Our vehicle test centre repeats the same braking and endurance runs in manual cars, more evenly than human drivers can. We need a driving robot that lies on the driver's seat, turns the steering wheel and works clutch, brake and accelerator; an observer changes gear.

1. We build 20 a year ourselves. Cost aim: EUR 14,000 each, without the controller.
2. It fits on a cushion 500 mm wide and 580 mm deep. Brackets on the seat's fixings take M8 bolts, the front ones 280 mm below the cushion's top. The car stays unaltered.
3. Mass: at most 32 kg, for two people to lift in.
4. The wheel's centre is 145 mm ahead of the cushion's front edge and 300 mm above its top, its axis raked 24 degrees; in some cars it is 80 mm further forward. Rims are 350 to 400 mm across and 28 to 40 mm thick. Leather must not be marked.
5. Steering: 24 N m, peaks of 30 N m, 900 degrees/s, 900 degrees each way. At light load the wheel follows within 0.5 degrees.
6. Pedal pads lie 530 mm ahead of the cushion's edge and 250 mm below its top; the clutch 115 to 145 mm left of the brake, the accelerator 105 to 130 mm right.
7. Pedal forces: clutch 300 N, brake 700 N, accelerator 150 N. Travel: 100 mm within 0.7 s; 130 mm for long clutches.
8. If power fails, the accelerator releases within 1 s, the brake keeps at least 80 N, and the observer can turn the wheel by hand.
9. The controller has its own case on the passenger's side. The car's inverter gives 230 V and 2 kW.
10. Our workshop mills, turns, welds, bends sheet and prints plastics. Local firms cast, forge, mould, laser-cut, grind, heat-treat, anodise and wind springs.

---

Heights are above the soles of the robot's feet, which stand on the front brackets.

**1. Bolt it down; weight won't hold it**
The brake's push rod slopes about 52 degrees, so 700 N at the pedal lifts the robot with 700 × sin 52° = 550 N. A 27 kg robot weighs 265 N. Three feet and the rear low rail therefore take M8 bolts to the seat's fixings.

The frame is 520 × 450 × 105 mm, of 20 mm square 6061 tube with 3 mm walls. The front rails, which carry the pedal drives, are solid 30 × 20 bars, and the upper rear rail is solid too. The same sections in steel would add nearly 6 kg and pass 32 kg.

**2. One servo size for four axes**
Four 400 W servos give 1.6 kW at their shafts, and the inverter's 2 kW leaves 0.4 kW for losses. One type also means one spare and one cable set.
- Steering: 1.3 N m × 20 = 26 N m, about 24 N m after losses. 3,000 rpm / 20 gives 900 degrees/s.
- Pedals: a 5 mm lead gives 250 mm/s and about 1,450 N at the nut.

**3. Drive a wheel that is never quite in line**
A motor fixed rigidly to the wheel would load the car's column whenever the two axes disagree. A jointed shaft costs some length, but accepts the error. The motor lies at 12 degrees and the wheel at 24, so the two crosses bend by 4.6 and 7.4 degrees. With the inner yokes in one plane, the angle error is (0.130² − 0.080²)/4 rad = 0.15 degrees. A preloaded ball spline takes up length.

At 30 N m the reducer and spline are at their ratings, and the torque sensor has 50 N m. The 14 mm shafts see 56 MPa in shear before their keyseats are counted; fatigue there is still to be worked out.

**4. A column that follows the car**
The slide plate moves 115 mm forward and 35 mm back in the deck's slots. Two 19 mm arcs of 200 mm radius meet in a bolted sleeve, with holes every 4 degrees. The cradle pivots on the upper arc, and two threaded struts set its tilt. If the pivot eye alone takes 30 N m sideways, its net section of 13.6 × 19.05 mm sees 36 MPa.

**5. Grip the rim, spare the leather**
Three arms carry jaws that slide radially. Thirty newton metres at 163 mm is 184 N, or 61 N a jaw. Four M5 screws at 0.5 N m press each jaw with about 2 kN, so rubber-lined half shells hold by friction. Their lugs stand 8 mm apart on a 34 mm rim and close on 28 to 40 mm. The tops of the pedal drives are kept low: the screw ends at 377.5 mm, which leaves 25 mm below the clamp on a 360 mm rim and 6 mm on a 400.

**6. Upright screws and levers work the pedals**
A screw aimed straight at the pedal would swing with it and take motor and cables along. A geared motor at the lever's pivot would need 700 N × 0.233 m = 163 N m on the brake, a reducer of about 125:1. A spring would hardly turn that backwards, and three more reducers cost more. An upright ball screw keeps the motor still and can be driven back.

The nut pushes a link 105 mm along a 248 mm lever, whose tip pushes the pedal through a 322 mm rod. Over 78 mm of nut travel the pedal moves about 110 mm. The pedal's need at the nut is greatest at the start:

| Pedal | Needed for the pedal | Driver's limit |
|---|---|---|
| Clutch | 476 N | 750 N |
| Brake | 1,110 N | 1,800 N (1,450 rated) |
| Accelerator | 238 N, plus its return spring | 500 N |

The lever is 7075. Just past the link, 85 N m on a section of 11.5 × 22 mm gives about 90 MPa at 700 N.

**7. Close the forces within each drive**
Pressing a pedal pulls the screw upwards. Two angular contact bearings pass that thrust to the pivot cap, which also carries the lever. The upper bearing floats.

Halfway down, the nut needs 1,035 N for the brake, and the sloping link pushes the carriage sideways with 1,035 / tan 34° = 1.5 kN. A 15 mm guide with two long runners takes this, not the screw: the upper runner sees (1,535 × 84 + 1,035 × 40.5) / 59.5 = 2.9 kN of its 9.1 kN static rating. Rubber rings end the stroke, and inductive switches trip 1.5 mm before them.

**8. Fit other pedal boxes**
The drives shift sideways in the front rails' slots, and each push rod adjusts by 50 mm each way. For a long clutch, one link rod comes out and the clevis moves to the lever's inner eye. With the rod set 43 mm longer, 63 mm of stroke gives about 145 mm.

**9. Let springs act when power fails**
No motor has a brake. A spring of 143 to 270 N lifts the accelerator's carriage; an equal one presses the brake's carriage down. The steering reducer can be turned back by hand.

**10. Keep the leads still**
Motor leads run in clips to sockets on a panel on the passenger's side. Only the load cells' leads move, with slack loops at the lever's ends. The steering leads have a loop for the column's settings.

**Making, at 20 a year**
- Frame: sawn tube and bar, TIG-welded. Closed tubes have holes to vent the welds and drain the anodising baths.
- Deck, arcs, lugs, cheeks, arms and pedal plates: laser-cut from stock plate, so they are flat profiles; the plates' guide grooves are then milled.
- Blocks, caps, carriages, levers and jaws: milled. Bearing seats share a set-up with the outline, and inside corners are rounded for the cutter.
- Hub stub, struts, pins and rods: turned. Pins are hardened and ground.
- Feet and spring seats: sawn from extruded angle.
- Junction box and clips: nylon powder printing, which needs no mould.
- Pads and buffers: rubber sheet.
- Bought: servos, reducer, torque sensor, joints, spline, screws, guides, bearings, couplings, load cells and rod ends.

**Assembly and service**
1. Weld and anodise the frame; fit the panel.
2. Build each pedal drive on the bench: carriage and guide, screw and nut, cap, bearings, blocks, plate, then motor, foot and, except on the clutch, spring.
3. Hang the drives on the front rails; pin levers, links and rods.
4. Fit deck, column, steering drive and jointed shaft.
5. Fit the clamp to the rim, plug in the leads and close the box.

A pedal drive comes off as a unit by four screws at the rails, once its foot, linkage and leads are free. Pins come out once their clips are off.

**Check against the brief**
- Cost: not costed; to be priced before release. One servo type, stock plate, sawn sections and no moulds or castings serve it.
- Cushion: met, 450 × 520 mm. The controller's plugs stand out on the passenger's side.
- Fixings: met, with M8 holes in the feet, 280 mm below the frame, and the rear low rail; brackets are made for each car, which isn't drilled or cut.
- Mass: estimated at 27 to 29 kg; to be weighed.
- Wheel position: met, drawn 143 mm ahead and 298 mm up, with 115 mm of forward slide for the 80 mm asked.
- Rims: met. A 350 mm rim that is 40 mm thick brings the jaws' inner screws to 118 mm from the axis, so the arms' slots start there; from 120 mm they would take only about 39 mm. A 400 mm rim leaves only 6 mm; if a car needs more, its seat goes back and the column forward. Marks on leather: to be tested.
- Steering torque, speed and range: met by calculation for motor, reducer, sensor and spline, with full torque for short spells. A lasting 24 N m needs 92% efficiency, which the reducer's maker must confirm. The universal joints' rating at 30 N m is still to be confirmed.
- Steering accuracy: 0.13 degrees of backlash and 0.15 from the joints make 0.28; twist to be tested.
- Pedal places: met. The outer drives hang 86 to 176 mm from the middle, and the pads are drawn about 540 mm ahead and 250 mm down. At 105 mm the accelerator's block stands 5 mm from the brake's spring seat, so it can't go closer.
- Clutch force: met on the normal eye, 476 of 750 N. On the inner eye 300 N takes about 710 of 750 N, before friction; to be tested there, and the limit raised if it falls short, as the servo gives 1,450 N.
- Brake force: met at the nut, 1,110 of 1,450 N; the frame's welds must yet be calculated for repeated braking. Near the end of the stroke the driver's limit and the spring could put 2.5 kN on a 2 kN load cell, so the controller holds the force to 700 N by the cell. A faulty cell would defeat that, so the driver's limit must also fall along the stroke.
- Accelerator force: met before friction. The nut's need is greatest near 60 mm of stroke: 204 N for the pedal and 242 N for the spring make 446 N. The driver's limit of 500 N leaves 54 N for friction, which is to be measured; 420 N would leave only about 130 N at the pedal.
- Travel: met, about 110 mm, and 145 mm for a long clutch.
- Pedal time: 63 mm at 250 mm/s and 5 mm at 25 mm/s take 0.45 s, plus ramps; to be tested.
- Power failure: about 0.5 s to idle and 100 N on the brake are estimates; these and turning by hand are to be tested.
- Supply: 1.6 kW at the shafts leaves 0.4 kW for losses; all four drives at rated load, and several peaking at once, are to be tested.

design.py (build123d, millimetres) builds the pieces and their assembly, and ends with product, the parts list, where each made piece names the folder of its shop programs. Its other words: bodies: what moves as one, the first standing still; joins: how the copies of a body hold; joints: a tree, each at 0 in the pose drawn; stops: copies that meet at the end of a range; loops: pins that close a linkage; couples: gears, screws, belts and cables; springs: their two ends; cables: drawn only; order: each copy with the way it comes from, and how far; show: about six seconds of the product at work; stands: false if it is held, hung or bolted down; mounted: what a wall, door or bench holds; part_of: the larger machine; yearly: how many are made in a year; spec: the ratings, loads, sizes and flows of such a product; drives: what moves each axis; tools: tool points with their payload. Part 1 of 4:

FILE: design.py
"""Seat-mounted driving robot: one steering drive and three pedal drives on a welded frame.

x runs to the rear of the car, y to its right, z up from the soles of the feet; x = 0 is the frame's front face.
"""

import math

from build123d import *


# ---------------------------------------------------------------- stock and standards
THIN, MEDIUM, THICK, HEAVY, SLAB = 3.04, 6.35, 7.94, 9.53, 19.05  # stock plate
PITCH = {3: 0.5, 4: 0.7, 5: 0.8, 6: 1, 8: 1.25, 10: 1.5}
CLEAR = {3: 3.4, 4: 4.5, 5: 5.5, 6: 6.6, 8: 8.4}
KEY_AF = {3: 2.5, 4: 3, 5: 4, 6: 5, 8: 6}
CAP_HEAD = {3: 5.5, 4: 7, 5: 8.5, 6: 10, 8: 13}  # ISO 4762
BUTTON_HEAD = {3: 5.7, 4: 7.6, 5: 9.5, 6: 10.5}  # ISO 7380
NUT_AF = {4: 7, 6: 10, 8: 13, 10: 16}
THIN_NUT = {6: 3, 8: 4, 10: 5}  # ISO 4035
SINK = 2.24  # ISO 10642 head, in diameters
WASHER_T = 1.6
DOWEL_D, DOWEL_L, DOWEL_SEAT = 4, 16, 3.97
DOWEL_HOLE, DOWEL_SLOT = DOWEL_D + 0.02, 1  # the second of a pair stands in a short slot
LEAD_IN = 0.5
TAP_DEPTH = 11  # of blind M4 and M5 threads
SLIP = 0.03  # off a shaft or spigot that is pushed home
SHAFT_D = 14  # all steering and motor shafts
KEY_W, KEY_L, KEY_SEAT, KEY_AT = 5, 18, 3, 10  # DIN 6885 A, its middle from the shaft's end

# ---------------------------------------------------------------- frame
TUBE, TUBE_WALL = 20, 3
FRAME_L, FRAME_W, FRAME_H, FRAME_TOP = 520, 450, 105, 385
FRAME_LOW = FRAME_TOP - FRAME_H
RAIL_Z = (FRAME_LOW + TUBE / 2, FRAME_TOP - TUBE / 2)
RAIL_Y = (FRAME_W - TUBE) / 2
FRONT_DEPTH = 30  # the front rails are solid bars: they take the brake's 200 N m
END_BORE = (14, 15)  # hollows a solid bar's ends to the tubes' wall, for welding
SIDE_L, SIDE_X = FRAME_L - FRONT_DEPTH - TUBE, (FRAME_L + FRONT_DEPTH - TUBE) / 2
RAIL_SLOTS = ((-200, -62), (-38, 38), (62, 200))  # the pedal drives shift sideways in these
VENT_D, VENT_AT = 6, 12  # at each closed end of a tube: they vent the welds and drain the anodising baths
ANCHOR_D, ANCHOR_FROM_HEEL, ANCHOR_Y = 9, 30, 185  # for M8 bolts to the seat's fixings, in the feet and the rear low rail
DECK_W, DECK_BOLT_Y, DECK_THREAD = 120, 50, 14
DECK_SLOTS, DECK_SLOT_Y = ((140, 290), (320, 470)), 30
DECK_TOP = FRAME_TOP + THICK

# ---------------------------------------------------------------- column
SLIDE_X, SLIDE_L, SLIDE_W, SLIDE_BOLT = 345, 210, 90, 90
SLIDE_TOP = DECK_TOP + MEDIUM
NUT_BAR = (20, 80)
LUG_X, LUG_W, LUG_HOLE_H, LUG_SCREW = (296, 376), 36, 15, 11
FOOT_BOLT_Z = SLIDE_TOP + LUG_HOLE_H
FOOT_SPACER_D, FOOT_SPACER_L = 26, 12.5  # faced to suit the arc's plate, 12.1 to 12.8, so that 0.05 to 0.1 is left between the lugs
LUG_INSIDE = SLAB / 2 + FOOT_SPACER_L
ARC_CENTRE, ARC_R, ARC_W = (182, 539), 200, 30
ARC_STEP = 4  # degrees from hole to hole
LOWER_ARC_TOP, LOWER_ARC_HOLES, LOWER_BOLTS = 2, (0, -4, -8, -12), (0, -12)
FLARE_R, HEEL_R = 36, 5
UPPER_ARC_END, UPPER_ARC_NECK, HEAD_R = 13.5, 29, 11
PIVOT_R, PIVOT_ANGLE = 208, 40
STRUT_ANGLE, TOP_BOLT_ANGLE = 16, 20
SLEEVE_MID, SLEEVE_SPAN, SLEEVE_HOLES = 4, 40, 9
SLEEVE_W, SLEEVE_FLOOR, SLEEVE_LIP, SLEEVE_PLAY = 50, 9.5, 9.2, 0.6  # the lips stand apart, so the bolts squeeze the arcs
SLEEVE_Y = SLAB / 2 + SLEEVE_FLOOR
STRUT_SPACER_D, STRUT_SPACER_L = 10, 8
STRUT_EYE_D, STRUT_BALL_W, STRUT_EYE_L, STRUT_EYE_THREAD = 20, 9, 30, 12  # ISO 12240-4 K, M6 female
STRUT_D, STRUT_THREAD, STRUT_IN = 8, 18, 9
STRUT_Y = SLEEVE_Y + STRUT_SPACER_L + STRUT_BALL_W / 2

# ---------------------------------------------------------------- cradle: s along the motor's axis from the upper cross, h above that axis
DRIVE_TILT = 12
CRADLE_PIVOT, CRADLE_NOSE = (205, -48), (147, -48)
CRADLE_W, CRADLE_FLOOR, BASE_T = 62, -36, 25
BASE_FRONT, BASE_SHOULDER, BASE_SLOT, BASE_REAR = 138, 170, 180, 219
BASE_W = CRADLE_W + 2 * THICK
NOSE_W = 2 * (SLEEVE_Y + STRUT_SPACER_L - WASHER_T)
CHEEK_TOP, CHEEK_L, CHEEK_RAKE, CHEEK_R = 46, 80, 16, 5
CHEEK_FOOT_SCREWS, TIE_S, TIE_H, TIE_D = (176, 194), 134, 38, 12
FACE_S, FACE_T, FACE_BORE, FACE_SCREW_Y = 198, 10, 36, 16
FACE_MID = FACE_S - FACE_T / 2
PIVOT_SLEEVE_D, PIVOT_PLAY = 12, 0.8  # the sleeve slides in the far ear, so the bolt squeezes the arc

# ---------------------------------------------------------------- 60 mm servo, reducer and torque sensor
SERVO_SQ, SERVO_L, SERVO_FLANGE, SERVO_CAP = 60, 86, 7, 22
SERVO_SPIGOT, SPIGOT_H, SERVO_PCD, SERVO_SHAFT_L = 50, 3, 70, 30  # the standard 60 mm servo face
SERVO_BOLT = SERVO_PCD / 2 / math.sqrt(2)
PLUG_BOX = (12, 28, 34)
PLUG_Z = (-SERVO_L + 25, -SERVO_L + 10)  # power, encoder
RATIO, STEERING_TORQUE, STEERING_CAP = 20, 24, 30  # N m
REDUCER_L, REDUCER_D, REDUCER_ADAPTER, REDUCER_RING_D, REDUCER_SHAFT_L = 89.5, 60, 28, 66, 30
OUTPUT_SPIGOT, OUTPUT_PCD = 40, 52
SENSOR_D, SENSOR_L = 62, 43
REDUCER_S = FACE_S - FACE_T
SENSOR_S = REDUCER_S - REDUCER_L

# ---------------------------------------------------------------- jointed shaft
YOKE_D, YOKE_L, YOKE_ROOT, YOKE_GAP, YOKE_EAR, YOKE_SEAT = 28, 37, 15, 17, 14, 20
TRUNNION_D = 8
YOKE_SLIT, SLIT_W = 19, 1.2  # each keyed hub is slit, and clamped on its shaft by two M4 screws
YOKE_CLAMP, SENSOR_CLAMP = (10.3, 5, (24, 32.5)), (11, 5, (18, 27))  # off the axis, seat from the slit, heights
COLLAR_D, COLLAR_L = 20, 4
SPLINE_D, SPLINE_L, SPLINE_BALL, SPLINE_TRACKS, SPLINE_HEAD = 15, 64, 3, 4, (17, 2)  # preloaded ball spline; its head keeps the sleeve on
TUBE_SHAFT_D, TUBE_SHAFT_L, TUBE_SHAFT_END, TUBE_SHAFT_IN, BALL_ROW_L = 22, 88, 20, 18, 30
CROSS_PIN_D, CROSS_PIN_AT = 5, 9  # ISO 8752 spring pin

# ---------------------------------------------------------------- rim clamp: d along the car's steering axis from the rim's plane
RIM_CENTRE, RIM_TILT, RIM_R, RIM_SECTION = (-143, 578), 24, 163, 34
LOWER_CROSS_D = 130
ARM_ANGLES = (180, 60, -60)
PAD_T, PAD_SQUEEZE, PAD_SPAN, THICKEST_RIM = 3, 0.4, 130, 40
SHELL_IN, SHELL_OUT = THICKEST_RIM / 2 + PAD_T, 27  # the outside is centred on the rim, so each shell is thickest at its crown
SHELL_SET = (THICKEST_RIM - RIM_SECTION) / 2 + PAD_SQUEEZE  # the centre of each shell's hollow lies so far past the rim's
SHELL_GAP = 4  # the lugs stand twice this apart, and close on rim sections of 40 down to 28
JAW_W, JAW_LUG_T, JAW_LUG_L, JAW_FILLET = 28, 9, 37, 5
JAW_SCREW_D, JAW_SCREW_Y = 31, 7.5
JAW_FOOT, JAW_FOOT_T, JAW_FOOT_SCREWS = (-42, 20), 10, (-34, -20)
ARM_D, ARM_ROOT, ARM_TIP, ARM_SLOT, ARM_SCREWS = 48, 22, 196, (118, 178), (30, 44)  # the slot takes rims of 350 to 420; the tips are short, to clear the deck
ARM_BACK = ARM_D + THICK
TIP_BUFFER_T, TIP_BUFFER_INSET = 4, 0.3  # within the arm's section, so the slider passes over it
SLIDER_SPAN, SLIDER_W, SLIDER_FLOOR, SLIDER_LIP, SLIDER_PLAY = (-42, 24), 38, 7, 12, 0.6
HUB_D, HUB_RIM_T, HUB_BOSS_D, HUB_T, HUB_BORE, HUB_SEAT, HUB_SEAT_FROM = 136, 14, 110, 24, 20, 4, 18
HUB_FACE = ARM_BACK - HUB_SEAT
STUB_FLANGE_D, STUB_FLANGE_T, STUB_BOSS_D, STUB_BOLT_R, STUB_SPIGOT_L = 56, 8, 24, 21, 5
STUB_D = HUB_FACE + HUB_T
STUB_SHOULDER = LOWER_CROSS_D - YOKE_L - STUB_D

# ---------------------------------------------------------------- pedal drives: heights above the soles
PEDALS = {"clutch": -130, "brake": 0, "accelerator": 105}
PEDAL_FORCES = {"clutch": 300, "brake": 700, "accelerator": 150}  # N
NUT_FORCE, NUT_CAPS = 1450, {"clutch": 750, "brake": 1800, "accelerator": 500}  # N at the nut: the servo's rating, and each driver's current limit
PLATE_W, PLATE_LOW = 70, 35
SCREW_OFF = 51  # from the plate's face to the screw's axis
SCREW_X = -HEAVY - SCREW_OFF
HANGERS = ((RAIL_Z[0], 24), (RAIL_Z[1], 8))  # height and half spacing of the screws through the front rails
FOOT_LEG, FOOT_NOSE_R = 115, 30
FOOT_SLOT, FOOT_SCREW_Z, FOOT_SCREW_Y = (50, 104), 78, 20
MOTOR_Z, BRACKET_T, BRACKET_SCREW_Y = 143, 10, 14
COUPLING_Z, COUPLING_D, COUPLING_L, COUPLING_HUB = 157, 30, 35, 11
COUPLING_SCREW = (10.5, 5, 5.5)  # off the axis, seat from the slit, height
BLOCK_W, BLOCK_FRONT, BLOCK_R, BLOCK_SCREW_Y = 64, 24, 4, 25.5
BLOCK_Z, BLOCK_T, BLOCK_LIP, BLOCK_LIP_BORE = 200, 22, 4, 24
THRUST_BEARING, TOP_BEARING, BEARING_BALL = (12, 28, 8), (10, 26, 8), 4.76  # 7001 pair and 6000
SPACER_D, SPACER_L = 17, 3
THRUST_Z = BLOCK_Z + BLOCK_LIP
CAP_Z, CAP_T, CAP_BORE, CAP_WELL_D, CAP_FLOOR, CAP_BOLT = BLOCK_Z + BLOCK_T, 16, 23, 36, 3, (15, 20)
SHIM_BORE, SHIM_T = 22, 0.5  # chosen from 0.4 to 0.9 at assembly, so that the cap nips the outer rings by 0.03
CAP_SPIGOT = BLOCK_T - BLOCK_LIP - 2 * THRUST_BEARING[2] - SHIM_T
GUIDE_NOTCH = (31, 38)  # in bearing block and cap
BLOCK_SCREW_Z, BLOCK_DOWEL_Z = 6.5, 17  # in the bearing block's two feet
TOP_Z, TOP_T, TOP_FLOAT = 363, 12, 0.5  # low, to clear the rim clamp; the bearing floats in a plain bore
TOP_WELL_D, TOP_WELL_H = 38, 3  # takes the upper buffer
TOP_HEEL_T, TOP_HEEL_H, TOP_HEEL_R = 10, FRAME_TOP - TOP_Z, 2.286  # props the block on the plate when the carriage strikes it
TOP_BEARING_Z = TOP_Z + TOP_WELL_H + TOP_FLOAT
BUFFER_D, BUFFER_BORE, BUFFER_T = 35, 20, 6  # 65 Shore A
SCREW_D, SCREW_LEAD, SCREW_END_D = 16, 5, 10
SCREW_Z = COUPLING_Z + COUPLING_L - COUPLING_HUB
LOCK_NUT_D, LOCK_NUT_H = 21, 7.6  # GUK 12 x 1, self-locking
LOCK_NUT_Z = THRUST_Z - SPACER_L - LOCK_NUT_H
NUT_D, NUT_L, NUT_FLANGE_D, NUT_FLANGE_T, NUT_FLATS, NUT_PCD = 28, 35, 48, 10, 40, 38  # DIN 69051 flange nut
NUT_PILOT, NUT_PLAY = 5, 0.4  # the nut finds its place on the screw, and is tightened once the blocks are on the plate
CARRIAGE_Z, CARRIAGE_T, CARRIAGE_W, CARRIAGE_FRONT = 344, 14, 60, 22
LEG_T, LEG_W, LEG_L, LEG_R, LEG_BLEND, LEG_LIP = 12, 36, 95, 2, 2.286, 1.5  # the runners lie between its two lips
FLAG_T, FLAG_L = 7, 11.5  # the carriage's far rear corner, which the limit switches sense
GUIDE_Z, GUIDE_L, GUIDE_W, GUIDE_H, GUIDE_HOLES = 159, 200, 15, 10, (26, 66, 106, 146, 186)  # 15 mm miniature guide
GUIDE_SUNK, GUIDE_RUNOUT = 1, 4  # a groove in the plate locates the rail
GUIDE_PLAY = 0.3  # rail and runners are pushed against the near wall of groove and channel; the far wall stands clear
RUNNER_Z, RUNNER_L, RUNNER_W, RUNNER_H, RUNNER_BOLT = (326.5, 267), 58.8, 32, 16, (12.5, 12.5)  # two long ones share the link's moment
SWITCH_SIZE, SWITCH_Y, SWITCH_Z = (25, 8, 12.5), 26, (256.5, 340.5)  # the flag passes 1 above them, and trips each 1.5 before its buffer
SWITCH_FOOT, SWITCH_SET, SWITCH_SHIFT = 8, 1.5, 16.5  # the lower one has a second hole, for the lever's inner eye
STROKE = (-78, 2)

# ---------------------------------------------------------------- safety springs, behind the screws: without torque one applies the brake, and one lifts the accelerator
SPRING_D, SPRING_WIRE, SPRING_COILS, SPRING_FREE = 25, 2.8, 36, 310  # 1.6 N/mm: 270 N at its shortest, 143 N at its longest
SPRING_Y, SPRING_ROD_D, SPRING_ROD_L, SPRING_ROD_THREAD, SPRING_COLLAR_D = 55, 17, 230, 16, 26
SHELF_L, SHELF_W, SHELF_SCREW = 36, 30, 7  # lug and seat are angles, each held by two M5 screws
SPRING_LUG_LEG, SEAT_LEG, SEAT_BORE = 20, 105, 18
SEAT_REACH = {"brake": 39, "accelerator": 91}  # from the seat's screws to the spring: up on the brake, down on the accelerator

# ---------------------------------------------------------------- linkage
PIN_D, PIN_HEAD_D, PIN_HEAD_T, PIN_GROOVE_D, PIN_END, CLIP_T = 8, 12, 2.5, 6, 2.5, 0.7
FORK_W, FORK_GAP, FORK_R = 24, 12.3, 3.5
PIN_GROUND_D, PIN_GROOVE_Z, PIN_GROOVE_W = PIN_D - 0.02, -FORK_W - 0.2, CLIP_T + 0.1
PIN_RELIEF_R = 0.5  # round undercut below the head
CAP_PIN, CARRIAGE_PIN = 34.5, 40.5  # ahead of the screw's axis
CAP_THROAT, CARRIAGE_THROAT = 21.5, 25
BUSH_D, BUSH_L, BUSH_TIGHT = 10, 12, 0.04  # ISO 3547
LEVER_L, LEVER_H, LEVER_T, LEVER_EYE_R, LEVER_LUG, LEVER_BLEND = 248, 15, 11.5, 9.5, (105, 12), 8
LEVER_BELLY, LEVER_BELLY_SPAN = 8, (40, 112)  # deeper under the link, for the brake's 700 N
LEVER_INNER_EYE = (80, -3)  # for pedals that stand high or travel far
LEVER_HOLLOW_X, LEVER_HOLLOW_R = 49, 25  # down to the centre line: on the inner eye, the clevis dips into it at the end of the stroke
LEVER_FORK_L, LEVER_FORK_H, LEVER_THROAT = 43, 18, 16
LINK_L, LINK_D, LINK_RODS, JAM_NUT_AT = 119, 12, 2, 18
CLEVIS_W, CLEVIS_THROAT, CLEVIS_L, CLEVIS_THREAD = 20, 30, 44, 13
EYE_D, EYE_W, EYE_L, EYE_NECK, BALL_D, BALL_W = 24, 9, 42, 17, 15.9, 12  # ISO 12240-4 K, M8 male
ROD_L, ROD_D = 322, 10
LOCK_BLOCK_W, LOCK_BLOCK_L = 20, 14
UPPER_HEAD_D, UPPER_HEAD_L, UPPER_THREAD_L = 12, 20, 66
CELL_D, CELL_L, CELL_THREAD, LOWER_ROD_L = 16, 36, 12, 105  # the sleeve at the rod's foot is a load cell
ROD_TUBE_AT, ROD_TUBE_D, ROD_TUBE_WALL, ROD_TUBE_L = 76, 15, 1, 137
INSERT_D, INSERT_L, INSERT_COLLAR = 13.2, 12, 4  # TIG-welded round the collar
INSERT_SEAT = INSERT_L + 2
THREAD_RELIEF = 3
SOCKET_SPARE = 2  # thread beyond the tip of a rod end or stem

# ---------------------------------------------------------------- the car's pedals, and the shoes on them: x along the pad, from the pedal's hinge
PEDAL_PIVOT = (-750, 154)
PEDAL_BEND, PEDAL_DROP, PEDAL_T, PEDAL_ARM_W = 133, 60, 6, 12
PEDAL_EYE_D, PEDAL_PIN_D = 10, 6
PEDAL_PAD, PEDAL_PAD_W = (212, 260), 54
SHOE_X, SHOE_H, SHOE_SPAN, SHOE_W, SHOE_T, SHOE_EAR_R, SHOE_STEP = 242, 20, (-26, 16), 100, 5, 8, 3
SHOE_SCREW_X, SHOE_SCREW_Y = -5, (26, 35, 44)  # for pads up to 47, 65 and 83 wide, and 20 thick
STRAP_W, STRAP_T, STRAP_NOTCH = 28, THICK, 24  # the notch passes round the pedal's arm

# ---------------------------------------------------------------- connector panel, junction box and wiring
PANEL_X, PANEL_L, PANEL_SCREW_X = 145, 226, 95
PANEL_Z = FRAME_TOP - FRAME_H / 2
BOX_X, BOX, BOX_WALL, BOX_LID, BOX_R, BOX_SCREW, BOSS_D = -61, (96, 64, 38), 2.5, 8, 6, (44, 26), 8
ENTRY_Y, ENTRY, ENTRY_LAP, ENTRY_T, ENTRY_SQUEEZE, ENTRY_PITCH = -8, (52, 14), 3, 4, 0.5, 5  # the plugs pass through its window
ENTRY_FRAME, ENTRY_SCREW = (76, 28), 33.5
SIGNAL_SOCKET_X, MOTOR_SOCKET_X, SOCKET_ROW = -29, (8, 38, 68, 98), 15  # power below, encoders above
SOCKET_D, SOCKET_FLAT, SOCKET_IN, SOCKET_NUT_AF, SOCKET_NUT_T = 16, 7, 12, 19, 3  # M16 x 1, with a flat against turning
PLUG_THREAD, PLUG_IN, PLUG_L = 12, 8, 38  # M12 x 1, IEC 61076-2
BOARD_X, BOARD, BOARD_T, BOARD_HOLE, STANDOFF_D, STANDOFF_L = -70.5, (58, 46), 1.6, (25, 19), 4.2, 8
BOARD_HOLE_D, BOARD_OUTPUT, INPUT_PITCH, INPUT_ROWS = 3.2, (8, 11), 7, (-5.5, -16)
POWER_D, ENCODER_D, SIGNAL_D, CABLE_GRIP = 7, 6, 3.5, 0.5  # clips and entry plates are so much narrower than their cables
CLIP_SPAN, CLIP_W, CLIP_H, CLIP_PAD = (-6, 39), 12, 11, 5
CLIP_HOLES = ((14, 5.5, POWER_D), (22.5, 5.5, ENCODER_D), (29, 5.5, SIGNAL_D), (34.5, 3.75, SIGNAL_D), (34.5, 7.25, SIGNAL_D))  # along, height, cable
CLIP_Y, CLIP_Z = 28, (172, 298)
DECK_CLIP, UNDER_DECK_CLIP = (330, 53), (60, 0)
RIVET_NUT_D, RIVET_NUT_L, RIVET_FLANGE_D, RIVET_FLANGE_T = 6, 9, 9, 0.8
EARTH_D, EARTH_STUD, EARTH_THREAD = 2.5, (23, -42), 8
TOOTH_WASHER_T, TERMINAL_T, TERMINAL_L, BARREL_D = 0.5, 0.8, 15, 4


# ================================================================ places
UP, DOWN, FRONT, REAR, NEAR, FAR = Rot(0, 0, 0), Rot(180, 0, 0), Rot(0, -90, 0), Rot(0, 90, 0), Rot(90, 0, 0), Rot(-90, 0, 0)
ON, UNDER = (Align.CENTER, Align.CENTER, Align.MIN), (Align.CENTER, Align.CENTER, Align.MAX)
BOTH = (-1, 1)


def polar(r, degrees, centre=(0, 0)):
    return centre[0] + r * math.cos(math.radians(degrees)), centre[1] + r * math.sin(math.radians(degrees))


def heading(a, b):
    return math.degrees(math.atan2(b[1] - a[1], b[0] - a[0]))


def knee(a, ra, b, rb, side):
    """The point of the side view that lies ra from a and rb from b."""
    d = math.dist(a, b)
    return polar(ra, heading(a, b) + side * math.degrees(math.acos((ra * ra + d * d - rb * rb) / (2 * ra * d))), a)


def at(p, y=0):
    """A point of the side view."""
    return Pos(p[0], y, p[1])


def toward(a, b, y=0):
    """At a, with z pointing to b and y across the car."""
    return at(a, y) * Rot(0, 90 - heading(a, b), 0)


def on_arc(degrees):
    return polar(ARC_R, degrees, ARC_CENTRE)


def side_view(place):
    return place.position.X, place.position.Z


def sides(place, half):
    """On both flanks of something, facing out."""
    return [place * Pos(0, -half, 0) * NEAR, place * Pos(0, half, 0) * FAR]


def corners(x, y):
    return [(i * x, j * y) for i in BOTH for j in BOTH]


def sunk(depth):
    return Pos(0, 0, -depth)


def behind(depth):
    """On the far face of a stack, facing the other way: where a nut sits."""
    return sunk(depth) * DOWN


# steering
CRADLE = at(polar(PIVOT_R, PIVOT_ANGLE, ARC_CENTRE)) * Rot(0, -DRIVE_TILT, 0) * at((-CRADLE_PIVOT[0], -CRADLE_PIVOT[1]))
WHEEL = at(RIM_CENTRE) * Rot(0, 90 - RIM_TILT, 0)
UPPER_CROSS, LOWER_CROSS = side_view(CRADLE), polar(LOWER_CROSS_D, RIM_TILT, RIM_CENTRE)
SHAFT, SHAFT_L = toward(UPPER_CROSS, LOWER_CROSS), math.dist(UPPER_CROSS, LOWER_CROSS)
STRUT_TOP, STRUT_LOW = side_view(CRADLE * at(CRADLE_NOSE)), on_arc(STRUT_ANGLE)
STRUT_SPAN = math.dist(STRUT_TOP, STRUT_LOW)
STRUT_L = round(STRUT_SPAN) - 2 * (STRUT_EYE_L - STRUT_IN)
ARMS = [WHEEL * Rot(0, 0, a) for a in ARM_ANGLES]
JAWS = [arm * Pos(RIM_R, 0, 0) for arm in ARMS]


def on_drive(s):
    """On the steering motor's axis, z toward the wheel."""
    return CRADLE * Pos(s, 0, 0) * FRONT


# pedals: the link closes a triangle with carriage and lever, the push rod one with lever and pedal
DRIVES = [Pos(0, y, 0) for y in PEDALS.values()]
LEVER_PIVOT = (SCREW_X - CAP_PIN, CAP_Z + CAP_T / 2)
LINK_TOP = (SCREW_X - CARRIAGE_PIN, CARRIAGE_Z + CARRIAGE_T / 2)
LINK_LOW = knee(LEVER_PIVOT, math.hypot(*LEVER_LUG), LINK_TOP, LINK_L, 1)
LEVER_ANGLE = heading(LEVER_PIVOT, LINK_LOW) + heading((0, 0), LEVER_LUG)
ROD_TOP = polar(LEVER_L, LEVER_ANGLE, LEVER_PIVOT)
SHOE_PIN = (SHOE_X, SHOE_H + PEDAL_T / 2 - PEDAL_DROP)
ROD_LOW = knee(PEDAL_PIVOT, math.hypot(*SHOE_PIN), ROD_TOP, ROD_L, -1)
LEVER = at(LEVER_PIVOT) * FAR * Rot(0, 0, -LEVER_ANGLE)
LINK, ROD = toward(LINK_TOP, LINK_LOW), toward(ROD_TOP, ROD_LOW)
PEDAL = at(PEDAL_PIVOT) * Rot(0, heading((0, 0), SHOE_PIN) - heading(PEDAL_PIVOT, ROD_LOW), 0)
SHOE = PEDAL * at(SHOE_PIN)
PINS = [LEVER_PIVOT, LINK_TOP, LINK_LOW, ROD_TOP, ROD_LOW]


def on_screw(z):
    return Pos(SCREW_X, 0, z)


# what is screwed to a pedal plate from behind: height, half spacing, thread
PLATE_BLOCKS = ((BLOCK_Z + BLOCK_SCREW_Z, BLOCK_SCREW_Y, 6), (CAP_Z + CAP_T / 2, BLOCK_SCREW_Y, 6), (TOP_Z + TOP_T / 2, BLOCK_SCREW_Y, 5), (MOTOR_Z + BRACKET_T / 2, BRACKET_SCREW_Y, 5))
PLATE_DOWELS = [(BLOCK_Z + BLOCK_DOWEL_Z, j * BLOCK_SCREW_Y) for j in BOTH] + [(TOP_Z + TOP_T / 2, 0), (MOTOR_Z + BRACKET_T / 2, 0)]
NUT_BOLTS = [polar(NUT_PCD / 2, a) for a in (45, 135, 225, 315)]
OUTPUT_BOLTS = [polar(OUTPUT_PCD / 2, a) for a in (45, 135, 225, 315)]
STUB_BOLTS = [polar(STUB_BOLT_R, a + 60) for a in ARM_ANGLES]
PANEL = Pos(PANEL_X, RAIL_Y - TUBE / 2 - RIVET_FLANGE_T, PANEL_Z) * NEAR
SOCKETS = {"signal": [(SIGNAL_SOCKET_X, 0)], "power": [(x, -SOCKET_ROW) for x in MOTOR_SOCKET_X], "encoder": [(x, SOCKET_ROW) for x in MOTOR_SOCKET_X]}
ALL_SOCKETS = [p for points in SOCKETS.values() for p in points]
# the board's inputs: two limit switches and a load cell for each pedal, then the torque sensor
INPUTS = [((2 * k + step - 3) * INPUT_PITCH, INPUT_ROWS[row]) for k in range(len(PEDALS)) for step, row in ((0, 0), (1, 0), (1, 1))] + [(3 * INPUT_PITCH, INPUT_ROWS[0])]
ENTRIES = [(k - (len(INPUTS) - 1) / 2) * ENTRY_PITCH for k in range(len(INPUTS))]


# ================================================================ features
def bore(d, depth):
    """A flat-bottomed hole down from each current location."""
    Cylinder(d / 2, depth, align=UNDER, mode=Mode.SUBTRACT)


def lead_in(d):
    Cone(d / 2, d / 2 + LEAD_IN, LEAD_IN, align=UNDER, mode=Mode.SUBTRACT)


def tapped(d, depth):
    """A blind thread, drilled three pitches deeper."""
    bore(d, depth)
    bore(d - PITCH[d], depth + 3 * PITCH[d])


def countersunk(d, depth):
    bore(CLEAR[d], depth)
    Cone(d / 2, SINK * d / 2, (SINK - 1) * d / 2, align=UNDER, mode=Mode.SUBTRACT)


def turned(*outline, mode=Mode.ADD):
    """Revolves points (diameter, z) about z."""
    with BuildSketch(Plane.XZ, mode=Mode.PRIVATE) as section:
        Polygon(*[(d / 2, z) for d, z in outline], align=None)
    revolve(section.sketch, Axis.Z, mode=mode)


def slab(x0, x1, width, z0, z1, mode=Mode.ADD):
    """A box that is centred across y."""
    with Locations(((x0 + x1) / 2, 0, (z0 + z1) / 2)):
        Box(x1 - x0, width, z1 - z0, mode=mode)


def hex_socket(af, top, depth):
    with BuildSketch(Plane.XY.offset(top), mode=Mode.PRIVATE) as socket:
        RegularPolygon(af / 2, 6, major_radius=False)
    extrude(socket.sketch, -depth, mode=Mode.SUBTRACT)


def keyseat(z):
    """In a shaft along z, on its +x side."""
    with BuildSketch(Plane.YZ.offset(SHAFT_D / 2 - KEY_SEAT), mode=Mode.PRIVATE) as seat:
        with Locations((0, z)):
            SlotOverall(KEY_L, KEY_W, rotation=90)
    extrude(seat.sketch, KEY_W, mode=Mode.SUBTRACT)


def keyway(z0, z1):
    slab(0, SHAFT_D / 2 - KEY_SEAT + KEY_W + 0.3, KEY_W + SLIP, z0, z1, Mode.SUBTRACT)


def near(vertices, *points):
    """The vertex nearest to each point."""
    return [vertices.sort_by_distance((*p, 0))[0] for p in points]


def arc_band(width, start, end, centre=(0, 0)):
    """A strip along the column's arc, between two angles."""
    radii = ARC_R - width / 2, ARC_R + width / 2
    with BuildSketch(mode=Mode.PRIVATE) as band:
        with BuildLine():
            for r in radii:
                CenterArc(centre, r, start, end - start)
            for a in (start, end):
                Line(*[polar(r, a, centre) for r in radii])
        make_face()
    return band.sketch


def forked_plan(front, rear, width, pin, throat, thickness):
    """A block in plan, with two ears ahead of it for a pin."""
    tip = -pin - thickness / 2
    with BuildSketch(mode=Mode.PRIVATE) as plan:
        with Locations(((rear - front) / 2, 0)):
            Rectangle(front + rear, width)
        fillet(plan.vertices().group_by(Axis.X)[0], BLOCK_R)
        with Locations((tip / 2, 0)):
            Rectangle(-tip, FORK_W)
        with Locations(((tip - throat) / 2, 0)):
            Rectangle(-tip - throat, FORK_GAP, mode=Mode.SUBTRACT)
        fillet(near(plan.vertices(), *[(x, j * y) for x, y in ((-front, FORK_W / 2), (-throat, FORK_GAP / 2)) for j in BOTH]), FORK_R)
    return plan.sketch


def round_ears(pin, thickness):
    """Rounds the ears of a forked block about their pin, and reams them."""
    with BuildSketch(Plane.XZ, mode=Mode.PRIVATE) as waste:
        with Locations((-pin, thickness / 2)):
            Rectangle(thickness, thickness + 2, align=(Align.MAX, Align.CENTER))
            Circle(thickness / 2, mode=Mode.SUBTRACT)
            Circle(PIN_D / 2)
    extrude(waste.sketch, FORK_W / 2, both=True, mode=Mode.SUBTRACT)


def block_plan(front, width):
    """A block that stands out from a pedal plate, about the screw's axis."""
    with BuildSketch(mode=Mode.PRIVATE) as plan:
        with Locations(((SCREW_OFF - front) / 2, 0)):
            Rectangle(SCREW_OFF + front, width)
        fillet(plan.vertices().group_by(Axis.X)[0], BLOCK_R)
    return plan.sketch


def plate_fixings(height, half, d, *dowels):
    """Two threads, and dowel holes at (y, z), in the face that stands on the pedal plate."""
    with Locations(*[Pos(SCREW_OFF, j * half, height) * REAR for j in BOTH]):
        tapped(d, 12)
    for y, z in dowels:
        with Locations(Pos(SCREW_OFF, y, z) * REAR):
            bore(DOWEL_SEAT, DOWEL_L / 2 + 1.5)
            bore(DOWEL_D - 0.2, DOWEL_L / 2 + 2)


def guide_notch(thickness):
    with BuildSketch(mode=Mode.PRIVATE) as notch:
        with Locations((SCREW_OFF, 0)):
            RectangleRounded(2 * GUIDE_NOTCH[0], GUIDE_NOTCH[1], FORK_R)
    extrude(notch.sketch, thickness, mode=Mode.SUBTRACT)


def clamp_slit(d, z0, z1, *places):
    """Slits a hub from z0 to z1, with a screw across at each place."""
    slab(*sorted((0, math.copysign(SERVO_SQ, places[0].position.X))), SLIT_W, z0, z1, Mode.SUBTRACT)
    with Locations(*places):
        bore(d, SERVO_SQ)
        bore(CLEAR[d], abs(places[0].position.Y))
        Cylinder(CAP_HEAD[d] / 2 + 0.25, SERVO_SQ, align=ON, mode=Mode.SUBTRACT)


def clamp_screws(off, seat, heights):
    """Across a slit on the -x side, opposite the key."""
    return [Pos(-off, seat, z) * FAR for z in heights]


def shelf_fixings(half, height):
    """Two threads in a block's far flank, for a spring's lug or seat."""
    with Locations(*[Pos(i * SHELF_SCREW, half, height) * FAR for i in BOTH]):
        tapped(5, TAP_DEPTH)


# ================================================================ frame: bars and square tubes along x, TIG-welded
def frame_tube(length, closed_ends=BOTH):
    with BuildPart() as tube:
        Box(length, TUBE, TUBE)
        Box(length, TUBE - 2 * TUBE_WALL, TUBE - 2 * TUBE_WALL, mode=Mode.SUBTRACT)
        for i in closed_ends:
            with Locations(Pos(i * (length / 2 - VENT_AT), TUBE / 2, 0) * FAR):
                bore(VENT_D, TUBE_WALL)
    return tube.part


def cross_bar(depth):
    """Solid, and tapped for the deck."""
    with BuildPart() as bar:
        Box(FRAME_W, depth, TUBE)
        with Locations(Pos(-FRAME_W / 2, 0, 0) * FRONT, Pos(FRAME_W / 2, 0, 0) * REAR):
            bore(*END_BORE)
        with Locations(*[(j * DECK_BOLT_Y, 0, TUBE / 2) for j in BOTH]):
            tapped(6, DECK_THREAD)
    return bar.part


def make_front_rail():
    with BuildPart() as rail:
        add(cross_bar(FRONT_DEPTH))
        with BuildSketch(Plane.XZ):
            for a, b in RAIL_SLOTS:
                with Locations(((a + b) / 2, 0)):
                    SlotCenterToCenter(b - a, CLEAR[6])
        extrude(amount=FRONT_DEPTH, both=True, mode=Mode.SUBTRACT)
        with Locations(Pos(DECK_BOLT_Y, -FRONT_DEPTH / 2, 0) * NEAR):
            tapped(4, EARTH_THREAD)
    return rail.part


def make_rear_rail():
    return cross_bar(TUBE)


def make_rear_low_rail():
    """Its two bolt holes drain it too."""
    with BuildPart() as rail:
        add(frame_tube(FRAME_W - 2 * TUBE, closed_ends=()))
        with Locations(*[(i * ANCHOR_Y, 0, TUBE / 2) for i in BOTH]):
            bore(ANCHOR_D, TUBE)
    return rail.part


def make_side_rail():
    return frame_tube(SIDE_L)


def make_panel_rail():
    with BuildPart() as rail:
        add(frame_tube(SIDE_L))
        with Locations(*[Pos(PANEL_X + i * PANEL_SCREW_X - SIDE_X, -TUBE / 2, 0) * NEAR for i in BOTH]):
            bore(RIVET_NUT_D, TUBE_WALL)
    return rail.part


def make_front_post():
    return frame_tube(FRAME_H - 2 * TUBE)


def make_rear_post():
    return frame_tube(FRAME_H - TUBE, closed_ends=(-1,))


DECK_BOLTS = [(x, j * DECK_BOLT_Y) for x in (FRONT_DEPTH / 2, FRAME_L - TUBE / 2) for j in BOTH]


def make_deck():
    with BuildPart() as deck:
        with BuildSketch():
            with Locations((FRAME_L / 2, 0)):
                RectangleRounded(FRAME_L, DECK_W, 4)
            for a, b in DECK_SLOTS:
                with Locations(*[((a + b) / 2, j * DECK_SLOT_Y) for j in BOTH]):
                    SlotCenterToCenter(b - a, THICK, mode=Mode.SUBTRACT)
        extrude(amount=THICK)
        with Locations(*[(x, y, THICK) for x, y in DECK_BOLTS]):
            countersunk(6, THICK)
        with Locations((*DECK_CLIP, THICK), (*UNDER_DECK_CLIP, THICK)):
            bore(4, THICK)
    return deck.part


# ================================================================ column
LUG_SCREWS = [(x - SLIDE_X + i * LUG_SCREW, j * (LUG_INSIDE + HEAVY / 2)) for x in LUG_X for j in BOTH for i in BOTH]


def make_slide_plate():
    with BuildPart() as plate:
        with BuildSketch():
            RectangleRounded(SLIDE_L, SLIDE_W, 8)
            with Locations(*corners(SLIDE_BOLT, DECK_SLOT_Y)):
                Circle(CLEAR[6] / 2, mode=Mode.SUBTRACT)
        extrude(amount=MEDIUM)
        with Locations(*[Pos(x, y, 0) * DOWN for x, y in LUG_SCREWS]):
            countersunk(5, MEDIUM)
    return plate.part


def make_nut_bar():
    with BuildPart() as bar:
        with BuildSketch():
            RectangleRounded(*NUT_BAR, 4)
            with Locations(*[(0, j * DECK_SLOT_Y) for j in BOTH]):
                Circle(6 / 2, mode=Mode.SUBTRACT)
        extrude(amount=THICK)
    return bar.part


def make_column_lug():
    with BuildPart() as lug:
        with BuildSketch():
            Circle(LUG_W / 2)
            split(bisect_by=Plane.XZ, keep=Keep.BOTTOM)
            Rectangle(LUG_W, LUG_HOLE_H, align=(Align.CENTER, Align.MAX))
            Circle(CLEAR[8] / 2, mode=Mode.SUBTRACT)
        extrude(amount=HEAVY)
        with Locations(*[Pos(i * LUG_SCREW, -LUG_HOLE_H, HEAVY / 2) * NEAR for i in BOTH]):
            tapped(5, TAP_DEPTH)
    return lug.part


def spacer(outside, inside, length):
    with BuildPart() as ring:
        Cylinder(outside / 2, length, align=ON)
        with Locations((0, 0, length)):
            bore(inside, length)
    return ring.part


def make_foot_spacer():
    return spacer(FOOT_SPACER_D, CLEAR[8], FOOT_SPACER_L)


def make_lower_arc():
    """About the arc's centre."""
    y, top = FOOT_BOLT_Z - ARC_CENTRE[1], FOOT_BOLT_Z - ARC_CENTRE[1] + FOOT_SPACER_D / 2
    bolts = [(x - ARC_CENTRE[0], y) for x in LUG_X]
    band = arc_band(ARC_W, math.degrees(math.asin(y / ARC_R)), LOWER_ARC_TOP)
    with BuildPart() as arc:
        with BuildSketch() as profile:
            add(band)
            with Locations(((bolts[0][0] + bolts[1][0]) / 2, y)):
                SlotCenterToCenter(LUG_X[1] - LUG_X[0], FOOT_SPACER_D)
            for r, blend in ((ARC_R - ARC_W / 2, FLARE_R), (ARC_R + ARC_W / 2, HEEL_R)):
                fillet(near(profile.vertices(), (math.sqrt(r * r - top * top), top)), blend)
            with Locations(*bolts):
                Circle(CLEAR[8] / 2, mode=Mode.SUBTRACT)
            with Locations(*[polar(ARC_R, a) for a in LOWER_ARC_HOLES]):
                Circle(CLEAR[6] / 2, mode=Mode.SUBTRACT)
        extrude(amount=SLAB)
    return arc.part


def make_upper_arc():
    """About the arc's centre."""
    head, band = polar(PIVOT_R, PIVOT_ANGLE), arc_band(ARC_W, UPPER_ARC_END, UPPER_ARC_NECK)
    with BuildPart() as arc:
        with BuildSketch():
            add(band)
            Polygon(polar(ARC_R - ARC_W / 2, UPPER_ARC_NECK), polar(ARC_R + ARC_W / 2, UPPER_ARC_NECK), polar(PIVOT_R + HEAD_R, PIVOT_ANGLE), polar(PIVOT_R - HEAD_R, PIVOT_ANGLE), align=None)
            with Locations(head):
                Circle(HEAD_R)
                Circle(CLEAR[8] / 2, mode=Mode.SUBTRACT)
            with Locations(polar(ARC_R, STRUT_ANGLE), polar(ARC_R, TOP_BOLT_ANGLE)):
                Circle(CLEAR[6] / 2, mode=Mode.SUBTRACT)
        extrude(amount=SLAB)
    return arc.part


def make_sleeve_half():
    """About its middle hole, the outer face on z = 0."""
    centre = (-ARC_R, 0)
    with BuildPart() as half:
        extrude(arc_band(SLEEVE_W, -SLEEVE_SPAN / 2, SLEEVE_SPAN / 2, centre), SLEEVE_FLOOR + SLEEVE_LIP, dir=(0, 0, 1))
        extrude(Pos(0, 0, SLEEVE_FLOOR) * arc_band(ARC_W + SLEEVE_PLAY, -SLEEVE_SPAN, SLEEVE_SPAN, centre), SLEEVE_LIP, dir=(0, 0, 1), mode=Mode.SUBTRACT)
        with Locations(*[(*polar(ARC_R, (k - SLEEVE_HOLES // 2) * ARC_STEP, centre), SLEEVE_FLOOR) for k in range(SLEEVE_HOLES)]):
            bore(CLEAR[6], SLEEVE_FLOOR)
    return half.part


def make_strut_spacer():
    return spacer(STRUT_SPACER_D, CLEAR[6], STRUT_SPACER_L)


def make_strut():
    """M6 at both ends."""
    c = PITCH[6] * 0.7
    with BuildPart() as strut:
        turned((0, 0), (6 - 2 * c, 0), (6, c), (6, STRUT_THREAD), (STRUT_D, STRUT_THREAD), (STRUT_D, STRUT_L - STRUT_THREAD), (6, STRUT_L - STRUT_THREAD), (6, STRUT_L - c), (6 - 2 * c, STRUT_L), (0, STRUT_L))
    return strut.part


def make_strut_eye():
    with BuildPart() as eye:
        turned((0, 7), (9, 7), (10, STRUT_EYE_L - 6), (11, STRUT_EYE_L - 5), (11, STRUT_EYE_L), (0, STRUT_EYE_L))
        with Locations(NEAR):
            Cylinder(STRUT_EYE_D / 2, 6.8)
            Cylinder(5, STRUT_BALL_W)
            Cylinder(3.02, STRUT_BALL_W, mode=Mode.SUBTRACT)
        with Locations((0, 0, STRUT_EYE_L)):
            bore(6, STRUT_EYE_THREAD)
    return eye.part


# ================================================================ cradle: x = s, z = h
BASE_SCREWS = [(s, j * (CRADLE_W + THICK) / 2) for s in CHEEK_FOOT_SCREWS for j in BOTH]
FACE_SCREWS = [(FACE_MID, j * FACE_SCREW_Y) for j in BOTH]


def make_cradle_base():
    ears = (-SLAB / 2, SLAB / 2 + PIVOT_PLAY)
    with BuildPart() as base:
        with BuildSketch(Plane.XY.offset(CRADLE_FLOOR)) as plan:
            for front, (y0, y1), mode in ((BASE_FRONT, (-NOSE_W / 2, NOSE_W / 2), Mode.ADD), (BASE_SHOULDER, (-BASE_W / 2, BASE_W / 2), Mode.ADD), (BASE_SLOT, ears, Mode.SUBTRACT)):
                with Locations(((front + BASE_REAR) / 2, (y0 + y1) / 2)):
                    Rectangle(BASE_REAR - front, y1 - y0, mode=mode)
            fillet(near(plan.vertices(), *[(BASE_SHOULDER, j * NOSE_W / 2) for j in BOTH], *[(BASE_SLOT, y) for y in ears]), 5)
            for points, d in ((BASE_SCREWS, 4), (FACE_SCREWS, 5)):
                with Locations(*points):
                    Circle(CLEAR[d] / 2, mode=Mode.SUBTRACT)
        extrude(amount=-BASE_T)
        for pin, d in ((CRADLE_PIVOT, 8), (CRADLE_NOSE, 6)):
            with Locations(at(pin, -BASE_W / 2) * NEAR):
                bore(CLEAR[d], BASE_W)
        with Locations(at(CRADLE_PIVOT, BASE_W / 2) * FAR):
            bore(PIVOT_SLEEVE_D, BASE_W / 2)
    return base.part


PIVOT_SLEEVE_L = round((BASE_W - SLAB) / 2 + PIVOT_PLAY, 1)


def make_pivot_sleeve():
    return spacer(PIVOT_SLEEVE_D - 0.05, CLEAR[8], PIVOT_SLEEVE_L)


def make_cheek():
    """Flat: x = s, y = h."""
    with BuildPart() as cheek:
        with BuildSketch() as profile:
            Polygon((BASE_REAR - CHEEK_L, CRADLE_FLOOR), (BASE_REAR, CRADLE_FLOOR), (BASE_REAR - CHEEK_RAKE, CHEEK_TOP), (BASE_REAR - CHEEK_RAKE - CHEEK_L, CHEEK_TOP), align=None)
            fillet(profile.vertices().group_by(Axis.Y)[-1], CHEEK_R)
            with Locations((TIE_S, TIE_H), (FACE_MID, TIE_H)):
                Circle(CLEAR[5] / 2, mode=Mode.SUBTRACT)
        extrude(amount=THICK)
        with Locations(*[Pos(s, CRADLE_FLOOR, THICK / 2) * NEAR for s in CHEEK_FOOT_SCREWS]):
            tapped(4, TAP_DEPTH)
    return cheek.part


def make_face_plate():
    """The servo's face on z = 0, the reducer's on the other side; x = h."""
    with BuildPart() as plate:
        slab(CRADLE_FLOOR, CHEEK_TOP - 1, CRADLE_W, 0, FACE_T)
        Cylinder((SERVO_SPIGOT - SLIP) / 2, FACE_T + SPIGOT_H - 0.5, align=ON)
        with Locations(DOWN):
            bore(SERVO_SPIGOT, SPIGOT_H + 0.5)
            bore(FACE_BORE, FACE_T + SPIGOT_H)
            lead_in(SERVO_SPIGOT)
        with Locations(*[(x, y, FACE_T) for x, y in corners(SERVO_BOLT, SERVO_BOLT)]):
            bore(CLEAR[5], FACE_T)
        with Locations(*sides(Pos(TIE_H, 0, FACE_T / 2), CRADLE_W / 2), *[Pos(CRADLE_FLOOR, y, FACE_T / 2) * FRONT for _, y in FACE_SCREWS]):
            tapped(5, TAP_DEPTH)
    return plate.part


def make_tie_bar():
    with BuildPart() as bar:
        Cylinder(TIE_D / 2, CRADLE_W, align=ON)
        with Locations(DOWN, Pos(0, 0, CRADLE_W)):
            tapped(5, TAP_DEPTH)
    return bar.part


# ================================================================ bought drives: shaft along +z
def make_servo_case():
    with BuildPart() as case:
        with BuildSketch():
            RectangleRounded(SERVO_SQ, SERVO_SQ, 4)
        extrude(amount=-SERVO_FLANGE)
        with BuildSketch() as body:
            Rectangle(SERVO_SQ, SERVO_SQ)
            with Locations(*corners(SERVO_SQ / 2, SERVO_SQ / 2)):
                RectangleRounded(21, 21, 5, mode=Mode.SUBTRACT)
            chamfer([v for v in body.vertices() if max(abs(v.X), abs(v.Y)) > SERVO_SQ / 2 - 0.1], 2)
        extrude(amount=-SERVO_L)
        chamfer(case.faces().sort_by(Axis.Z)[0].edges(), 1)
        with BuildSketch(Plane.XY.offset(SERVO_CAP - SERVO_L)):  # seam of the encoder cap
            Rectangle(SERVO_SQ + 2, SERVO_SQ + 2)
            Rectangle(SERVO_SQ - 1.5, SERVO_SQ - 1.5, mode=Mode.SUBTRACT)
        extrude(amount=1, mode=Mode.SUBTRACT)
        with BuildSketch(Plane.XY.offset(2 - SERVO_L)):  # housing of the two keyed plugs
            with Locations((-SERVO_SQ / 2, 0)):
                RectangleRounded(2 * PLUG_BOX[0], PLUG_BOX[1], 3)
        extrude(amount=PLUG_BOX[2])
        Cylinder((SERVO_SPIGOT - SLIP) / 2, SPIGOT_H, align=ON)
        with Locations(*corners(SERVO_BOLT, SERVO_BOLT)):
            bore(5.8, SERVO_FLANGE)
        turned((0, SPIGOT_H), (SHAFT_D + 0.05, SPIGOT_H), (SHAFT_D + 0.05, -11.9), (31, -11.9), (31, -54.1), (10.05, -54.1), (10.05, -76), (0, -76), mode=Mode.SUBTRACT)
    return case.part


def make_servo_rotor():
    d = SHAFT_D - 0.01
    with BuildPart() as rotor:
        turned((0, SERVO_SHAFT_L), (d - 1, SERVO_SHAFT_L), (d, SERVO_SHAFT_L - LEAD_IN), (d, -12), (30, -12), (30, -54), (10, -54), (10, -75), (0, -75))
    return rotor.part


REDUCER_SUN = 56  # where the first stage meets the carrier
INPUT_CLAMP = Pos(11, -5, 14) * NEAR
SENSOR_CLAMPS, YOKE_CLAMPS = clamp_screws(*SENSOR_CLAMP), clamp_screws(*YOKE_CLAMP)

def make_reducer_housing():
    """Input face on z = 0."""
    ring = REDUCER_L - 14
    with BuildPart() as housing:
        with BuildSketch():
            RectangleRounded(SERVO_SQ, SERVO_SQ, 4)
        extrude(amount=REDUCER_ADAPTER)
        turned((0, 0), (REDUCER_D, 0), (REDUCER_D, ring), (REDUCER_RING_D, ring), (REDUCER_RING_D, ring + 8), (REDUCER_D, ring + 8), (REDUCER_D, REDUCER_L),
               (OUTPUT_SPIGOT - SLIP, REDUCER_L), (OUTPUT_SPIGOT - SLIP, REDUCER_L + SPIGOT_H), (0, REDUCER_L + SPIGOT_H))
        turned((0, 0), (SERVO_SPIGOT, 0), (SERVO_SPIGOT, SPIGOT_H), (37, SPIGOT_H), (37, 21.9), (26.05, 21.9), (26.05, 32.1), (44, 32.1), (44, 70.1),
               (17.05, 70.1), (17.05, REDUCER_L + SPIGOT_H), (0, REDUCER_L + SPIGOT_H), mode=Mode.SUBTRACT)
        with Locations(*[Pos(x, y, 0) * DOWN for x, y in corners(SERVO_BOLT, SERVO_BOLT)]):
            bore(5, 11)
        with Locations(*[(x, y, REDUCER_L) for x, y in OUTPUT_BOLTS]):
            bore(4, 10)
        with Locations(INPUT_CLAMP * DOWN):  # for the key to the clamp screw
            bore(9, SERVO_SQ)
    return housing.part


def make_reducer_input():
    """Clamp hub and sun shaft."""
    with BuildPart() as hub:
        turned((SHAFT_D, 1), (33, 1), (33, 21.8), (26, 21.8), (26, 32.2), (30, 32.2), (30, 35), (10, 35), (10, REDUCER_SUN), (0, REDUCER_SUN), (0, 21), (SHAFT_D, 21))
        clamp_slit(4, 0, 21, INPUT_CLAMP)
    return hub.part


def make_reducer_output():
    """Planet carrier and output shaft."""
    end, d = REDUCER_L + REDUCER_SHAFT_L, SHAFT_D - 0.01
    with BuildPart() as output:
        turned((11, 35.2), (43.9, 35.2), (43.9, 70), (17, 70), (17, REDUCER_L + SPIGOT_H), (d, REDUCER_L + SPIGOT_H), (d, end - LEAD_IN), (d - 1, end), (0, end), (0, REDUCER_SUN + 0.5), (11, REDUCER_SUN + 0.5))
        keyseat(end - KEY_AT)
    return output.part


def make_sensor_housing():
    """Its face to the reducer on z = 0."""
    with BuildPart() as housing:
        turned((OUTPUT_SPIGOT, 0), (SENSOR_D - 2, 0), (SENSOR_D, 1), (SENSOR_D, SENSOR_L - 1), (SENSOR_D - 2, SENSOR_L), (42, SENSOR_L), (42, SENSOR_L - 2), (17.05, SENSOR_L - 2),
               (17.05, 35.1), (36, 35.1), (36, 11.9), (25.05, 11.9), (25.05, SPIGOT_H + 0.5), (OUTPUT_SPIGOT, SPIGOT_H + 0.5))
        with Locations(*[(x, y, SENSOR_L) for x, y in OUTPUT_BOLTS]):
            bore(CLEAR[4], SENSOR_L)
        with Locations(*[place * DOWN for place in SENSOR_CLAMPS]):  # for the key to the clamp screws
            bore(7.5, SERVO_SQ)
    return housing.part


def make_sensor_shaft():
    shoulder, d = SENSOR_S - YOKE_L, SHAFT_D - 0.01
    end = shoulder + YOKE_SEAT
    with BuildPart() as shaft:
        turned((SHAFT_D, 4), (25, 4), (25, 12), (35, 12), (35, 35), (17, 35), (17, shoulder), (d, shoulder), (d, end - LEAD_IN), (d - 1, end), (0, end), (0, REDUCER_SHAFT_L + 1), (SHAFT_D, REDUCER_SHAFT_L + 1))
        keyway(4, REDUCER_SHAFT_L)
        clamp_slit(4, 4, REDUCER_SHAFT_L + 1, *SENSOR_CLAMPS)
        keyseat(end - KEY_AT)
    return shaft.part


# ================================================================ jointed shaft
def yoke(bore_d):
    """The cross's centre at the origin, its trunnions along y, the hub up z."""
    with BuildPart() as fork:
        with BuildSketch(Plane.XZ):
            Circle(YOKE_EAR / 2)
            Rectangle(YOKE_EAR, YOKE_ROOT, align=(Align.CENTER, Align.MIN))
            Circle(TRUNNION_D / 2, mode=Mode.SUBTRACT)
        extrude(amount=YOKE_D / 2, both=True)
        Box(YOKE_D, YOKE_GAP, 2 * YOKE_L, mode=Mode.SUBTRACT)
        Cylinder(YOKE_D / 2, 2 * YOKE_L, mode=Mode.INTERSECT)
        turned((bore_d, YOKE_ROOT), (YOKE_D, YOKE_ROOT), (YOKE_D, YOKE_L - 1), (YOKE_D - 2, YOKE_L), (bore_d + 1, YOKE_L), (bore_d, YOKE_L - LEAD_IN))
    return fork.part


YOKE_PIN = Pos(YOKE_D / 2, 0, YOKE_L - TUBE_SHAFT_IN + CROSS_PIN_AT) * REAR


def make_keyed_yoke():
    with BuildPart() as fork:
        add(yoke(SHAFT_D))
        keyway(YOKE_ROOT, YOKE_L)
        slab(-YOKE_D, 0, YOKE_D, YOKE_SLIT - SLIT_W, YOKE_SLIT, Mode.SUBTRACT)
        clamp_slit(4, YOKE_SLIT, YOKE_L, *YOKE_CLAMPS)
    return fork.part


def make_pinned_yoke():
    with BuildPart() as fork:
        add(yoke(TUBE_SHAFT_END))
        with Locations(YOKE_PIN):
            bore(CROSS_PIN_D, YOKE_D)
    return fork.part


def make_cross():
    with BuildPart() as cross:
        Box(YOKE_GAP - 0.1, YOKE_GAP - 0.1, 11)
        chamfer(cross.edges().filter_by(Axis.Z), 3)
        with Locations(NEAR, REAR):
            Cylinder((TRUNNION_D - 0.01) / 2, YOKE_D - 2)
    return cross.part


SPLINE_FROM = YOKE_SEAT + COLLAR_L
SLEEVE_MOUTH = SHAFT_L - YOKE_L + TUBE_SHAFT_IN - TUBE_SHAFT_L  # from the upper cross
SPLINE_RANGE = [round(YOKE_L + COLLAR_L + reach - SLEEVE_MOUTH, 2) for reach in (0, SPLINE_L - BALL_ROW_L)]


def make_spline_shaft():
    d, end, (head_d, head_t) = SHAFT_D - 0.01, SPLINE_FROM + SPLINE_L, SPLINE_HEAD
    with BuildPart() as shaft:
        turned((0, 0), (d - 1, 0), (d, LEAD_IN), (d, YOKE_SEAT), (COLLAR_D, YOKE_SEAT), (COLLAR_D, SPLINE_FROM), (SPLINE_D, SPLINE_FROM), (SPLINE_D, end), (head_d, end), (head_d, end + head_t), (0, end + head_t))
        with BuildSketch(Plane.XY.offset(SPLINE_FROM)):
            with PolarLocations(SPLINE_D / 2, SPLINE_TRACKS):
                Circle(SPLINE_BALL / 2)
        extrude(amount=SPLINE_L, mode=Mode.SUBTRACT)
        keyseat(KEY_AT)
    return shaft.part


def make_spline_sleeve():
    """Its mouth on z = 0."""
    d, shoulder, mouth, room = TUBE_SHAFT_END - 0.01, TUBE_SHAFT_L - TUBE_SHAFT_IN, SPLINE_D + 0.2, SPLINE_HEAD[0] + 0.5
    with BuildPart() as sleeve:
        turned((mouth, 0), (TUBE_SHAFT_D - 1, 0), (TUBE_SHAFT_D, LEAD_IN), (TUBE_SHAFT_D, shoulder), (d, shoulder), (d, TUBE_SHAFT_L - LEAD_IN), (d - 1, TUBE_SHAFT_L), (0, TUBE_SHAFT_L),
               (0, shoulder - 2), (room, shoulder - 2), (room, BALL_ROW_L), (mouth, BALL_ROW_L))
        with BuildSketch():
            with PolarLocations(SPLINE_D / 2, SPLINE_TRACKS):
                Circle((SPLINE_BALL - 0.004) / 2)
        extrude(amount=BALL_ROW_L)
        with Locations(Pos(0, -d / 2, TUBE_SHAFT_L - CROSS_PIN_AT) * NEAR):
            bore(CROSS_PIN_D, d)
    return sleeve.part


def make_cross_pin():
    """As it sits in its hole; free, it is 0.5 thicker."""
    with BuildPart() as pin:
        add(spacer(CROSS_PIN_D + 0.04, CROSS_PIN_D - 2, YOKE_D))
        slab(0, CROSS_PIN_D, 0.3, 0, YOKE_D, Mode.SUBTRACT)
    return pin.part


# ================================================================ rim clamp
def make_hub_stub():
    d, end, spigot = SHAFT_D - SLIP, STUB_SHOULDER + YOKE_SEAT, HUB_BORE - SLIP
    with BuildPart() as stub:
        turned((0, -STUB_SPIGOT_L), (spigot - 1, -STUB_SPIGOT_L), (spigot, LEAD_IN - STUB_SPIGOT_L), (spigot, 0), (STUB_FLANGE_D, 0), (STUB_FLANGE_D, STUB_FLANGE_T), (STUB_BOSS_D, STUB_FLANGE_T),
               (STUB_BOSS_D, STUB_SHOULDER), (d, STUB_SHOULDER), (d, end - LEAD_IN), (d - 1, end), (0, end))
        keyseat(end - KEY_AT)
        with Locations(*[(x, y, STUB_FLANGE_T) for x, y in STUB_BOLTS]):
            bore(CLEAR[6], STUB_FLANGE_T)
    return stub.part


def make_hub():
    """The face with the arm seats on z = 0."""
    with BuildPart() as hub:
        turned((HUB_BORE, 0), (HUB_D - 2, 0), (HUB_D, 1), (HUB_D, HUB_RIM_T - 1), (HUB_D - 2, HUB_RIM_T), (HUB_BOSS_D, HUB_RIM_T), (HUB_BOSS_D, HUB_T - 1), (HUB_BOSS_D - 2, HUB_T), (HUB_BORE + 1, HUB_T), (HUB_BORE, HUB_T - LEAD_IN))
        with BuildSketch():
            with PolarLocations(HUB_SEAT_FROM + HUB_D / 2, len(ARM_ANGLES), ARM_ANGLES[0]):
                RectangleRounded(HUB_D, JAW_W + SLIDER_PLAY, 5)
        extrude(amount=HUB_SEAT, mode=Mode.SUBTRACT)
        with Locations(*[(*p, HUB_T) for p in STUB_BOLTS + [polar(r, a) for r in ARM_SCREWS for a in ARM_ANGLES]]):
            bore(6, HUB_T)
    return hub.part
